Subject: Coupler for our 240 x 100 fibre raceway

We extrude yellow fibre raceway that hangs above datacentre racks. Installers need a coupler that joins two lengths end to end. We expect to use 50,000 a year.

The channel is an open trough, 244.4 mm wide inside at the floor. Its walls are 2.5 mm thick and flare 1.5° a side, to 254.6 mm over the outside at the top. The inside corners have a radius of about 13 mm. Four T-slot rails run along the outside: two under the floor with centres 177 mm apart, and one level on each wall, centred 77.2 mm above the inside floor. Each rail is 15.5 mm wide inside and 11 mm deep from wall to lips. The lips are 3 mm thick with a 10.5 mm slot between them, and the rail is at most 28 mm wide outside. Lengths are sawn on site, up to 3 mm out of square, and have no holes.

Patch cords must cross the joint without touching a sawn edge. The coupler may stand no more than 3 mm inside the channel on any side, must contain cords piled 85 mm deep, and must keep all fastenings out of the cord space. The cords at a joint weigh up to 100 N.

Fitting and removal are by hand, without tools, and with no piece taken off. Assume up to 1 N·m on anything that a hand can turn. A fitted channel must resist a 300 N pull, also after years at 50 °C indoors. For removal we can draw one length back by 70 mm, but the cords stay plugged in.

Hangers and trays leave 360 mm across, 155 mm in height and 75 mm along the run, including anything that moves during fitting. Please stay under 300 g. Plastics must be UL 94 V-0, and the raceway has to pass UL 2024. The colour is yellow, like the channel.

The designer's answer:

**Getting hold of a plain sawn end**

The channel offers no holes and can be cut anywhere, so a snap catch has nothing to hook on. A screw through the wall would enter the cord space. That leaves clamping, and the rails are the place for it.

The cords need a smooth surface over both sawn edges. An outside sleeve alone leaves the edges bare, so I put a thin U-shaped liner inside the channels. It is 2 mm thick with 0.2 mm of play, and stands 2.2 mm inside the channel. It is 46 mm long, and a 3.5 mm web round its outside at mid-length stops both channels. The liner therefore reaches 21 mm into each one, and a cut 3 mm out of square stays covered. Its ends are eased by 0.5 mm on the cord side.

The simplest clamp would press the channel's wall against this liner. A hand at 1 N·m on an M5 screw gives about 1/(0.2 × 0.005) = 1,000 N. If 100 mm of the liner's width helps, its root sees 1,000 × 18/(100 × 2²/6) = 270 MPa. Rigid plastic yields near 50 MPa, so the liner can't be the anvil.

I close the force inside the rail instead. A T-shaped bar slides into each rail, and a screw through the bar pushes on the channel's wall. This draws the rail's lips against the bar's outer face. The bar is 15 mm wide, so it reaches 2.25 mm behind each lip. At the web the lips have 0.1 mm of play and the liner 0.2 mm, so the lips land first and the liner is spared most of the thrust.

Over-centre levers would be quicker than screws. A 40 mm lever swung out from a rail would need about 361 mm across and 158 mm in height, and both are over the limit. Screws also take up differences in the extrusion.

For the 300 N pull I count friction at the tip and at the lips, with a coefficient of 0.3. At an ordinary 0.6 N·m one screw presses with 600 N and holds 2 × 0.3 × 600 = 360 N. Plastic creeps, and I allow for only a third remaining. Two screws would then hold 240 N, which is too little; four hold 480 N. So each channel gets four screws, one in each rail, and the coupler has eight.

**One body, with the bars in it**

Loose T-nuts would need lining up above live racks, so the bars belong to the body. A folded sleeve in 1.5 mm steel, 440 mm round and 58 mm long, would weigh 300 g before it had any fastening. I choose yellow flame-retardant PVC, injection moulded. At about a minute a shot, 50,000 bodies take some 830 hours, so one cavity is enough.

Each bar is 58 mm long and serves both channels. It reaches 27 mm past the web, further than the liner, so the bars enter first and line the channel up. A neck 10 mm wide and 19 mm long stands in the rail's slot and ties the bar to the body. If the lips did not catch the bar, the screw would bend it at the neck's edge with 1,000 × 10.5 N·mm on a section modulus of about 100 mm³, or 105 MPa. The small play at the lips is therefore essential. With it I estimate 30 MPa at the root, which has a 3 mm radius; this is still to be tested.

Outside the liner a second U, the band, makes a groove for the channel's wall. Ten beads on each side of the web narrow the groove to 2.9 mm at the middle, and ramps on the liner and beads lead the wall in. Two spines stand 8 mm proud of the band, with ribs between them. They stiffen the U without making one thick wall.

The mould's core draws upward out of the cord side, where the 1.5° flare serves as draft, so no parting line crosses the cords. Two end slides form the grooves and bars, and two side slides form the walls between the spines. The band, bars and outside of the liner have 0.6° of draft from the middle. The gate is under the middle of the floor, on a pad where the sprue's stub is drilled off. The necks are cored by a hole and two pockets.

**The thread and the knob**

A thread cut in 7 mm of PVC would see 1,000/(π × 5 × 7/2) = 18 MPa of shear, held for years and turned again at each change. I mould in bought brass inserts, 8 mm across and 5 mm long. Each has two knurled collars and a waist, and sits under a shoulder 2 mm thick. Shoulder and waist together bear on about 37 mm², or 27 MPa at full torque.

The screw is a bought zinc-plated M5 x 20 hexagon bolt. When tight it needs 14 mm from the channel's wall to the outside of the rail, 2.5 mm of reserve and 3.5 mm of knob under its head, which makes 20 mm. The knob is ABS V0, moulded over the head in an eight-cavity tool. At 26 mm across, 1 N·m takes 77 N at the rim. The screws sit 40 mm apart along the run, so each 16 mm hub passes the neck with 2.5 mm to spare, and the knobs span 66 mm.

**From moulding to the rack**

The inserts go on the pins that form the screw holes, and the body is moulded round them. Knobs are moulded over their bolts. The eight screws are run in from outside, samples are tried on a reference channel, and the couplers are bagged.

On site, about five turns back from tight bring a tip inside its bar. The channel slides on to the web and the knobs are tightened.

**Checking against the request**

- Space: met in place, but not while it slides on or off (see Removal). With the knobs backed off for fitting it takes 324 of 360 mm across, 139 of 155 mm in height and 66 of 75 mm along the run.
- Mass: met, at 235 g against 300 g.
- Cord space: met. The liner stands 2.2 mm inside the channel, 2.6 mm with all play to one side, against 3 mm. It is 99 mm deep for a pile of 85 mm, and no screw passes through it.
- Cord load of 100 N: met by calculation. Spread over the floor it gives about 4 MPa. If it all lands on one edge, the liner rests on the channel after 0.4 mm, at 3 × 2,800 × 0.4 × 1/18.7² = 10 MPa. Yield is near 50 MPa, and creep can only settle the liner on the channel.
- Pull of 300 N: 1,440 N when new by calculation; the 480 N after creep is to be tested at 50 °C.
- Hand torque of 1 N·m: to be tested on the bars. The bare tip, 3.8 mm across, presses with 88 MPa and will dent the channel's wall. The screw has three turns in hand to follow the dent, but the buyer must agree to the mark.
- No tools and no piece taken off: met. The screws are not captive, though, and leave their threads about 11 turns from tight. Above live racks that is a hazard, so each tip must be staked once it is run in; the model doesn't have this yet.
- Removal: met for the draw-back of 70 mm, but not for the free length between hangers. Two turns slacken each screw. One length moves back 60 mm, the coupler comes off the other, and the cords lift out of its open top. It can't leave from between two fixed lengths. Sliding off takes the knobs 27 mm along the run, 93 mm in all where 75 mm is free, and the coupler must then drop clear of the cords. Hangers and trays must leave those 93 mm, so I have to ask which of them can move.
- Fire: both plastics are to be V-0 grades, rated down to the knob's 1.2 mm spokes and the liner's thinner ends; UL 2024 is to be tested on the joined raceway.
- Colour and volume: both plastics are yellow, with the shade still to be matched to the channel. Volume is met, with 50,000 bodies in 830 hours.

Three more weak spots remain. The rail's depth must not pass 11.3 mm, or I expect the bar's root to come close to yield; the extrusion's tolerance is still to come from the buyer. The solid bars, up to 7.4 mm thick, set the cooling time, at an estimated 45 s. The long, thin flow path needs an estimated 130 to 150 MPa at the gate, near the press's limit, and has to be proved in the first mouldings.

design.py (build123d, millimetres) builds the pieces and their assembly, and ends with product, the parts list, where each made piece names the folder of its shop programs. Its other words: bodies: what moves as one, the first standing still; joins: how the copies of a body hold; joints: a tree, each at 0 in the pose drawn; lifted: off the floor for this move; stops: copies that meet at the end of a range; order: each copy with the way it comes from, and how far; show: about six seconds of the product at work; comes_out: pulls right out; part_of: the larger machine; yearly: how many are made in a year; spec: the ratings, loads, sizes and flows of such a product; tools: tool points with their payload.

FILE: design.py
"""Fibre raceway coupler, 240 x 100: a moulded U with four T-bars and eight thumb screws."""
from math import cos, radians, tan

from build123d import *


DRAFT = 0.6  # degrees, on the body
SLOPE = tan(radians(DRAFT))

# Liner. The body's origin is the middle of its floor; Y is up and the run lies along Z.
WIDTH, DEPTH, CORNER_R, FLARE = 240, 99, 11, 1.5
LINER_T, LINER_L, EASE = 2, 46, 0.5  # both ends are eased where the cords ride up
RAMP, RAMP_L = 15, 2.5  # ramps on liner and beads lead the channel into the groove
WEB_T, WEB_TOP = 3.5, 83.5  # the centre web stops both channels

# The maker's own channel fits round the liner: 244.4 inside at its floor, 254.6 over its walls at the top.
# Its four T-slot rails stand upright and level. A screw's tip pushes the wall in until the rail's lips bear
# on the T-bar; they have less play than the liner, so the thrust closes inside the rail.
CHANNEL_T, RAIL_W, RAIL_DEPTH, RAIL_SLOT = 2.5, 15.5, 11, 10.5  # wall, and the room behind lips 3 thick
WALL_PLAY, LIP_PLAY, SIDE_PLAY = 0.2, 0.1, 0.25  # a side, at the web

# Round the liner; _IN and _OUT are measured outward from the cable side.
CHANNEL_OUT = LINER_T + WALL_PLAY + CHANNEL_T
BAND_IN, BAND_OUT, BAND_L = 5.8, 8, 42
BEAD_IN, BEAD_W, FLOOR_BEAD_PITCH = CHANNEL_OUT + WALL_PLAY, 4, 78
SPINE_OUT, SPINE_SPAN, SPINE_GAP = 16, 18, 13
RIB_T, RIB_HEIGHTS = 2.2, (11, 46)
PAD_D, PAD_OUT, SPOT_D, SPOT_ANGLE = 9, 10, 6.5, 118  # gate pad, where the sprue is drilled off

# Stations: each takes one rail of the channel.
FLOOR_PITCH, SIDE_HEIGHT = 177, 75
STATION_W, STATION_OUT, END_WALL_PITCH, TIE_T = 40, 22.5, 37, 2.5
POCKET_W, POCKET_OUT = 29, 19.5
BAR_L, BAR_W, BAR_OUT, LEAD_IN = 58, RAIL_W - 2 * SIDE_PLAY, CHANNEL_OUT + RAIL_DEPTH - LIP_PLAY, 0.8
STEP_W, STEP_IN, SHOULDER_IN = 10.5, 8.2, 10.5
NECK_W, NECK_L, NECK_HOLE_D = RAIL_SLOT - 2 * SIDE_PLAY, 19, 5.5
NECK_ROOT_R = 3  # the bar bends most here
SLOT_L, SLOT_W, SLOT_IN, SLOT_PITCH = 6, 2.4, 10.5, 11.5  # core-outs of the neck
SCREW_PITCH, SCREW_HOLE_D = 40, 5.3

# Hexagon bolt ISO 4017 M5 x 20
THREAD_D, THREAD_PITCH, BOLT_L, HEAD_AF, HEAD_H, POINT = 5, 0.8, 20, 8, 3.5, 0.6
BACK_OFF, RIGHT_OUT = 8 * 360, 17 * 360  # degrees until the tip is inside the bar, and until it leaves the bar

# Brass insert, moulded in flush with the bar's inner face; the screw's thrust seats it on a shoulder 2 thick
INSERT_D, INSERT_L, WAIST_D, WAIST_L = 8, 5, 6.5, 1.6
KNURLS, KNURL_DEPTH = 24, 0.3

# Knob, moulded over the bolt's head; its origin is the end of the hub.
KNOB_DRAFT, PIN_DRAFT = 1, 5
KNOB_D, KNOB_H, RIM_T, EDGE_R = 26, 15, 2, 0.7
HUB_D, HUB_H = 16, 6
RECESS_D, RECESS_DEPTH = 18, 3.5
HOLLOW_DEPTH, SPOKE_T, ROOT_R = 4, 1.2, 0.6
FLUTES, FLUTE_R, FLUTE_DEPTH = 6, 10, 0.4
GROOVE_R, GROOVE_W, GROOVE_DEPTH = 5.5, 2, 2
HEX_AF, HEX_GROOVE_W, DIMPLE_D, CORE_DEPTH = 12.5, 1.2, 6, 2.5  # hexagon and dimple that core out the face
SEAT_H = 3.5  # plastic under the bolt's head; the hub stays 2.5 clear of the rail when the screw is tight

BAND_MID = (BAND_IN + BAND_OUT) / 2
INSERT_OUT = STEP_IN + (SCREW_PITCH - INSERT_D) / 2 * SLOPE + INSERT_L
TIP_OUT = LINER_T - SCREW_PITCH / 2 * SLOPE + 0.07  # without a channel the tips run in to the liner
HUB_OUT = TIP_OUT + BOLT_L - SEAT_H
LIFT = HUB_OUT + KNOB_H  # it stands on its floor knobs


def wall_x(height, out=0):
    """Half width of the U at a height above its floor."""
    return WIDTH / 2 + height * tan(radians(FLARE)) + out / cos(radians(FLARE))


def on_wall(height):
    """A place on the right wall, with Y pointing out of the U and Z along the run."""
    return Location((wall_x(height), height), -90)


def facing(out):
    """The plane at a distance out from such a place: X across, Y along the run, Z outward."""
    return Plane((0, out, 0), x_dir=(1, 0, 0), z_dir=(0, 1, 0))


FLOOR_STATION, SIDE_STATION = Location((FLOOR_PITCH / 2, 0), 180), on_wall(SIDE_HEIGHT)
INSERT_SEAT = Pos(0, 0, SCREW_PITCH / 2) * facing(INSERT_OUT).location


def trough(out, top=DEPTH + 1):
    """The U, filled, at a distance from the cable side."""
    with BuildSketch() as u:
        low, high = wall_x(-out, out), wall_x(top, out)
        Polygon((-low, -out), (low, -out), (high, top), (-high, top), align=None)
        fillet(u.vertices().group_by(Axis.Y)[0], CORNER_R + out)
    return u.sketch


def at_stations(width, out):
    """An outline at the floor station and at the side station, from the liner outward."""
    with BuildSketch() as outline, Locations(FLOOR_STATION, SIDE_STATION):
        Trapezoid(width, out, 90 - DRAFT, align=(Align.CENTER, Align.MIN))
    return outline.sketch


def diamond(thick, length):
    """Plan of a rib: thickest in the middle, drafted toward both ends."""
    end = thick / 2 - length / 2 * SLOPE
    half = [(end, -length / 2), (thick / 2, 0), (end, length / 2)]
    return Polygon(*half, *[(-x, -y) for x, y in half], align=None)


def band():
    """Outer wall of the groove."""
    with BuildPart() as part:
        with BuildSketch():
            add(trough(BAND_OUT, SIDE_HEIGHT))
            add(trough(BAND_IN), mode=Mode.SUBTRACT)
        extrude(amount=BAND_L / 2)
        draft(part.faces() - part.faces().filter_by(Plane.XY), Plane.XY, DRAFT)
    return part.part


def rail_pockets():
    """Room for the ends of the channel's rails."""
    with BuildPart() as part:
        with BuildSketch(Plane.XY.offset(WEB_T / 2)):
            add(at_stations(POCKET_W, POCKET_OUT))
        extrude(amount=BAND_L / 2, taper=-DRAFT)
    return part.part


def bead():
    """Ridge in the groove that holds the channel's wall to the liner; its end ramps down into the band."""
    with BuildPart() as part:
        with BuildSketch():
            Polygon((BEAD_W / 2, BAND_MID), (-BEAD_W / 2, BAND_MID), (-BEAD_W / 4, BEAD_IN), (BEAD_W / 4, BEAD_IN), align=None)
        extrude(amount=BAND_L / 2 - 0.5, taper=DRAFT)
        split(bisect_by=Plane((0, BAND_IN, BAND_L / 2 - RAMP_L), z_dir=Vector(0, 1, 0).rotate(Axis.X, -RAMP)))
    return part.part


def rib(out):
    """Cross rib between the spines, with its gussets and its bead in the groove."""
    with BuildPart() as part:
        with BuildSketch(facing(BAND_MID)):
            diamond(RIB_T, BAND_L - 1)
        with BuildSketch(facing(out)):
            diamond(RIB_T - 2 * (out - BAND_MID) * SLOPE, SPINE_SPAN - 1)
        loft(ruled=True)
        add(bead())
    return part.part


def station():
    """T-bar that slides into the rail, neck that stands in the rail's slot, and their tie to the band."""
    with BuildPart() as part:
        with BuildSketch(), Locations((0, BAR_OUT)):
            Rectangle(BAR_W, BAR_OUT - SHOULDER_IN, align=(Align.CENTER, Align.MAX))
            Rectangle(STEP_W, BAR_OUT - STEP_IN, align=(Align.CENTER, Align.MAX))
        extrude(amount=BAR_L / 2, taper=DRAFT)
        chamfer(part.edges().group_by(Axis.Z)[-1], LEAD_IN)
        with BuildSketch(facing(BAR_OUT - 1)):
            diamond(NECK_W, NECK_L)
        extrude(amount=STATION_OUT - BAR_OUT + 1, taper=DRAFT)
        fillet(part.edges().sort_by_distance((0, BAR_OUT, NECK_L / 2))[0], NECK_ROOT_R)
        with BuildSketch(facing(BAND_MID)):
            Rectangle(END_WALL_PITCH, TIE_T)
        extrude(amount=STATION_OUT - BAND_MID, taper=DRAFT)
    return part.part


def station_cores():
    """Holes for the screws, and the core-outs of the neck."""
    with BuildPart() as cores:
        with BuildSketch(facing(STEP_IN)), GridLocations(0, SCREW_PITCH, 1, 2):
            Circle(SCREW_HOLE_D / 2)
        extrude(amount=BAR_OUT)
        with BuildSketch(facing(SLOT_IN)):
            Circle(NECK_HOLE_D / 2)
            with GridLocations(0, SLOT_PITCH, 1, 2):
                RectangleRounded(SLOT_L, SLOT_W, SLOT_W / 4)
        extrude(amount=BAR_OUT, taper=-DRAFT)
    return cores.part


def make_body():
    """One quarter is built, and mirrored twice."""
    with BuildPart() as body:
        # Spine, which frames the stations
        with BuildSketch():
            add(trough(SPINE_OUT))
            add(at_stations(STATION_W, STATION_OUT))
            add(trough(BAND_MID), mode=Mode.SUBTRACT)
            Rectangle(WIDTH, 2 * SIDE_HEIGHT, align=(Align.MIN, Align.CENTER), mode=Mode.INTERSECT)
        extrude(amount=SPINE_SPAN / 2)
        # The gap between the spines widens downward under the lower rib, and outward above it
        with BuildSketch(facing(RIB_HEIGHTS[0])):
            Rectangle(2 * WIDTH, SPINE_GAP)
        extrude(amount=-DEPTH, taper=-DRAFT, mode=Mode.SUBTRACT)
        with BuildSketch(Plane.YZ.offset(WIDTH / 2)), Locations((RIB_HEIGHTS[0], 0)):
            Rectangle(DEPTH, SPINE_GAP, align=(Align.MIN, Align.CENTER))
        extrude(amount=SPINE_OUT * 2, taper=-DRAFT, mode=Mode.SUBTRACT)
        # Band and centre web
        add(band())
        with BuildSketch():
            add(trough(BAND_MID))
            add(at_stations(POCKET_W, POCKET_OUT))
        extrude(amount=WEB_T / 2)
        add(rail_pockets(), mode=Mode.SUBTRACT)
        # Ribs and stations
        with Locations(*[on_wall(height) for height in RIB_HEIGHTS]):
            add(rib(SPINE_OUT - 0.5))
        with Locations(FLOOR_STATION), GridLocations(END_WALL_PITCH, 0, 2, 1):
            add(rib(STATION_OUT))
        with Locations(Location((FLOOR_BEAD_PITCH / 2, 0), 180)):
            add(bead())
        with Locations(FLOOR_STATION, SIDE_STATION):
            add(station())
            add(station_cores(), mode=Mode.SUBTRACT)
            add(INSERT_SEAT * make_insert(), mode=Mode.SUBTRACT)
        split(bisect_by=facing(WEB_TOP), keep=Keep.BOTTOM)
        # Liner
        with BuildSketch():
            add(trough(LINER_T))
        extrude(amount=LINER_L / 2 - RAMP_L, taper=DRAFT)
        extrude(body.faces(Select.LAST).sort_by(Axis.Z)[-1], RAMP_L, taper=RAMP)
        split(bisect_by=facing(DEPTH), keep=Keep.BOTTOM)
        extrude(trough(0), LINER_L, mode=Mode.SUBTRACT)
        chamfer(body.edges(Select.LAST).group_by(Axis.Z)[-1].filter_by(lambda edge: edge.length > 2 * LINER_T), EASE)
        for plane in (Plane.XY, Plane.YZ):
            split(bisect_by=plane)
            mirror(about=plane)
        # Gate pad
        with BuildSketch():
            Polygon((0, -BAND_MID), (PAD_D / 2 + 1, -BAND_MID), (PAD_D / 2, -PAD_OUT), (SPOT_D / 2, -PAD_OUT),
                    (0, SPOT_D / 2 / tan(radians(SPOT_ANGLE / 2)) - PAD_OUT), align=None)
        revolve(axis=Axis.Y)
    return body.part


def hollow():
    """The room between the knob's hub, its rim and two spokes."""
    with BuildPart() as part:
        with BuildSketch() as plan:
            Circle(KNOB_D / 2 - RIM_T)
            Circle(HUB_D / 2 + ROOT_R / 2, mode=Mode.SUBTRACT)
            with PolarLocations(HUB_D / 2, FLUTES):
                Rectangle(HUB_D / 2, SPOKE_T, mode=Mode.SUBTRACT)
        extrude(plan.faces().sort_by(Axis.X)[-1], HOLLOW_DEPTH)
        draft(part.faces() - part.faces().filter_by(Plane.XY), Plane.XY, KNOB_DRAFT)
        fillet(part.edges() - part.edges().group_by(Axis.Z)[0], ROOT_R)
    return part.part


def make_knob():
    lean = tan(radians(KNOB_DRAFT))
    hub, rim, floor = HUB_D / 2, KNOB_D / 2, KNOB_H - RECESS_DEPTH
    with BuildPart() as knob:
        with BuildSketch(Plane.XZ) as section:
            Polygon((0, 0), (hub - HUB_H * lean, 0), (hub, HUB_H), (rim, HUB_H), (rim - (KNOB_H - HUB_H) * lean, KNOB_H),
                    (RECESS_D / 2, KNOB_H), (RECESS_D / 2 - RECESS_DEPTH * lean, floor), (0, floor), align=None)
            fillet(section.vertices().filter_by(lambda v: v.X > 0 and v.Y >= floor), EDGE_R)
            with Locations((GROOVE_R, 0)):
                Trapezoid(GROOVE_W, GROOVE_DEPTH, 90 - PIN_DRAFT, align=(Align.CENTER, Align.MIN), mode=Mode.SUBTRACT)
        revolve(axis=Axis.Z)
        # Flutes for the fingers
        with BuildSketch(Plane.XY.offset(HUB_H)), PolarLocations(rim + FLUTE_R - FLUTE_DEPTH, FLUTES, 180 / FLUTES):
            Circle(FLUTE_R)
        extrude(amount=KNOB_H - HUB_H, taper=-KNOB_DRAFT, mode=Mode.SUBTRACT)
        with Locations((0, 0, HUB_H)), PolarLocations(0, FLUTES):
            add(hollow(), mode=Mode.SUBTRACT)
        # Hexagon and dimple in the recess
        with BuildSketch(Plane.XY.offset(floor)):
            RegularPolygon(HEX_AF / 2, 6, major_radius=False)
            RegularPolygon(HEX_AF / 2 - HEX_GROOVE_W, 6, major_radius=False, mode=Mode.SUBTRACT)
            Circle(DIMPLE_D / 2)
        extrude(amount=-CORE_DEPTH, taper=KNOB_DRAFT, mode=Mode.SUBTRACT)
        with Locations((0, 0, SEAT_H)):
            add(make_bolt(), mode=Mode.SUBTRACT)
    return knob.part


def make_bolt():
    with BuildPart() as bolt:
        Cylinder(THREAD_D / 2, BOLT_L, align=(Align.CENTER, Align.CENTER, Align.MAX))
        chamfer(bolt.edges().sort_by(Axis.Z)[0], POINT)
        with BuildSketch():
            RegularPolygon(HEAD_AF / 2, 6, major_radius=False)
        extrude(amount=HEAD_H)
    return bolt.part


def make_insert():
    """Two knurled collars take the torque, and the waist between them shares the thrust."""
    with BuildPart() as insert:
        with BuildSketch():
            Polygon(*[Vector(INSERT_D / 2 - n % 2 * KNURL_DEPTH, 0).rotate(Axis.Z, n * 180 / KNURLS) for n in range(2 * KNURLS)], align=None)
        extrude(amount=-INSERT_L)
        with BuildSketch(Plane.XY.offset(-INSERT_L / 2)):
            Circle(INSERT_D)
            Circle(WAIST_D / 2, mode=Mode.SUBTRACT)
        extrude(amount=WAIST_L / 2, both=True, mode=Mode.SUBTRACT)
        Hole(THREAD_D / 2)
    return insert.part


# Where each screw's axis meets the body's cable side, Z pointing out
SEATS = [Rot(0, turn, 0) * place * Pos(0, 0, run) * facing(0).location
         for turn in (0, 180) for place in (SIDE_STATION, FLOOR_STATION) for run in (SCREW_PITCH / 2, -SCREW_PITCH / 2)]
UPRIGHT = Pos(0, 0, LIFT) * Rot(90, 0, 0)
SCREWS = [UPRIGHT * seat for seat in SEATS]

if __name__ == "__main__":
    body, knob, bolt, insert = make_body(), make_knob(), make_bolt(), make_insert()
    assembly = Compound(children=[
        UPRIGHT * body,  # Body-1
        *[place * Pos(0, 0, INSERT_OUT) * insert for place in SCREWS],  # Insert
        *[place * Pos(0, 0, HUB_OUT) * knob for place in SCREWS],  # Knob
        *[place * Pos(0, 0, HUB_OUT + SEAT_H) * bolt for place in SCREWS],  # Bolt
    ])

YELLOW = "#fcc513 plastic"
AXES = {n: ([round(v, 3) for v in place.position], [round(v) for v in Plane(place).z_dir]) for n, place in enumerate(SCREWS, 1)}
product = {
    "name": "Fibre raceway coupler",
    "yearly": 50000,
    "part_of": "fibre raceway",
    "pieces": {
        "Body": {"folder": "body", "material": "PVC", "finish": YELLOW},
        "Knob": {"folder": "knob", "material": "ABS V0", "finish": YELLOW},
        "Bolt": {"bought": f"ISO4017 M{THREAD_D}x{BOLT_L}", "finish": "zinc steel"},
        "Insert": {"bought": f"knurled brass mould-in insert M{THREAD_D} x {INSERT_L} x {INSERT_D}", "material": "brass", "finish": "brass",
                   "threads": [{"male": False, "d": THREAD_D, "pitch": THREAD_PITCH, "from": [0, 0, 0], "to": [0, 0, -INSERT_L]}]},
    },
    "bodies": {"body": ["Body-1"], **{f"thumb screw {n}": [f"Knob-{n}", f"Bolt-{n}"] for n in AXES}},
    "joins": [join for n in AXES for join in (["Body-1", f"Insert-{n}", "overmould"], [f"Knob-{n}", f"Bolt-{n}", "overmould"])],
    # In service the coupler hangs between its channels; loose, it is lifted to turn the knobs that it stands on
    "joints": [{"name": f"screw {n}", "type": "screw", "on": "body", "moves": f"thumb screw {n}", "at": at, "axis": out,
                "pitch": THREAD_PITCH, "range": [0, RIGHT_OUT], "comes_out": True, "lifted": out[2] < 0}
               for n, (at, out) in AXES.items()],
    # In service the tips stop on the channel's wall, 3 turns out. The bare liner is a springy stop: forced on, it gives
    # 1.9 without yielding until the knob lands on the neck
    "stops": [{"joint": f"screw {n}", "at": 0, "between": [f"Bolt-{n}", "Body-1"]} for n in AXES],
    "order": [
        {"put": [f"Insert-{n}" for n in AXES]},
        {"put": ["Body-1"], "from": [0, 0, 1], "travel": 130},
        *[step for n, (at, out) in AXES.items() for step in (
            {"group": f"thumb screw {n}", "steps": [{"put": [f"Bolt-{n}"]}, {"put": [f"Knob-{n}"], "from": out, "travel": 20}]},
            {"put": [f"@thumb screw {n}"], "from": out, "travel": 25})],
    ],
    "show": [{"move": {f"screw {n}": angle for n in AXES if (AXES[n][0][1] < 0) == front}, "seconds": 1.5}
             for angle in (BACK_OFF, 0) for front in (True, False)],
    "spec": {
        "size": [311, 66, 132], "grams": 235, "watts": 0,
        "mates": [],
        # It has no latch, and can't leave from between two fixed channels: all eight screws are slackened by two turns
        # and stay in their threads, the near channel is drawn back 60, and the coupler is pulled off the far one
        "swap": {"pull": [0, -1, 0], "grip": "Body-1", "tools": False, "undo": [f"Bolt-{n}" for n in AXES]},
        "loads": [{"on": "Body-1", "newtons": 100, "way": [0, 0, -1], "at": [0, 0, LIFT]},
                  *[{"joint": f"screw {n}", "newton_metres": 1} for n in AXES]],
    },
}
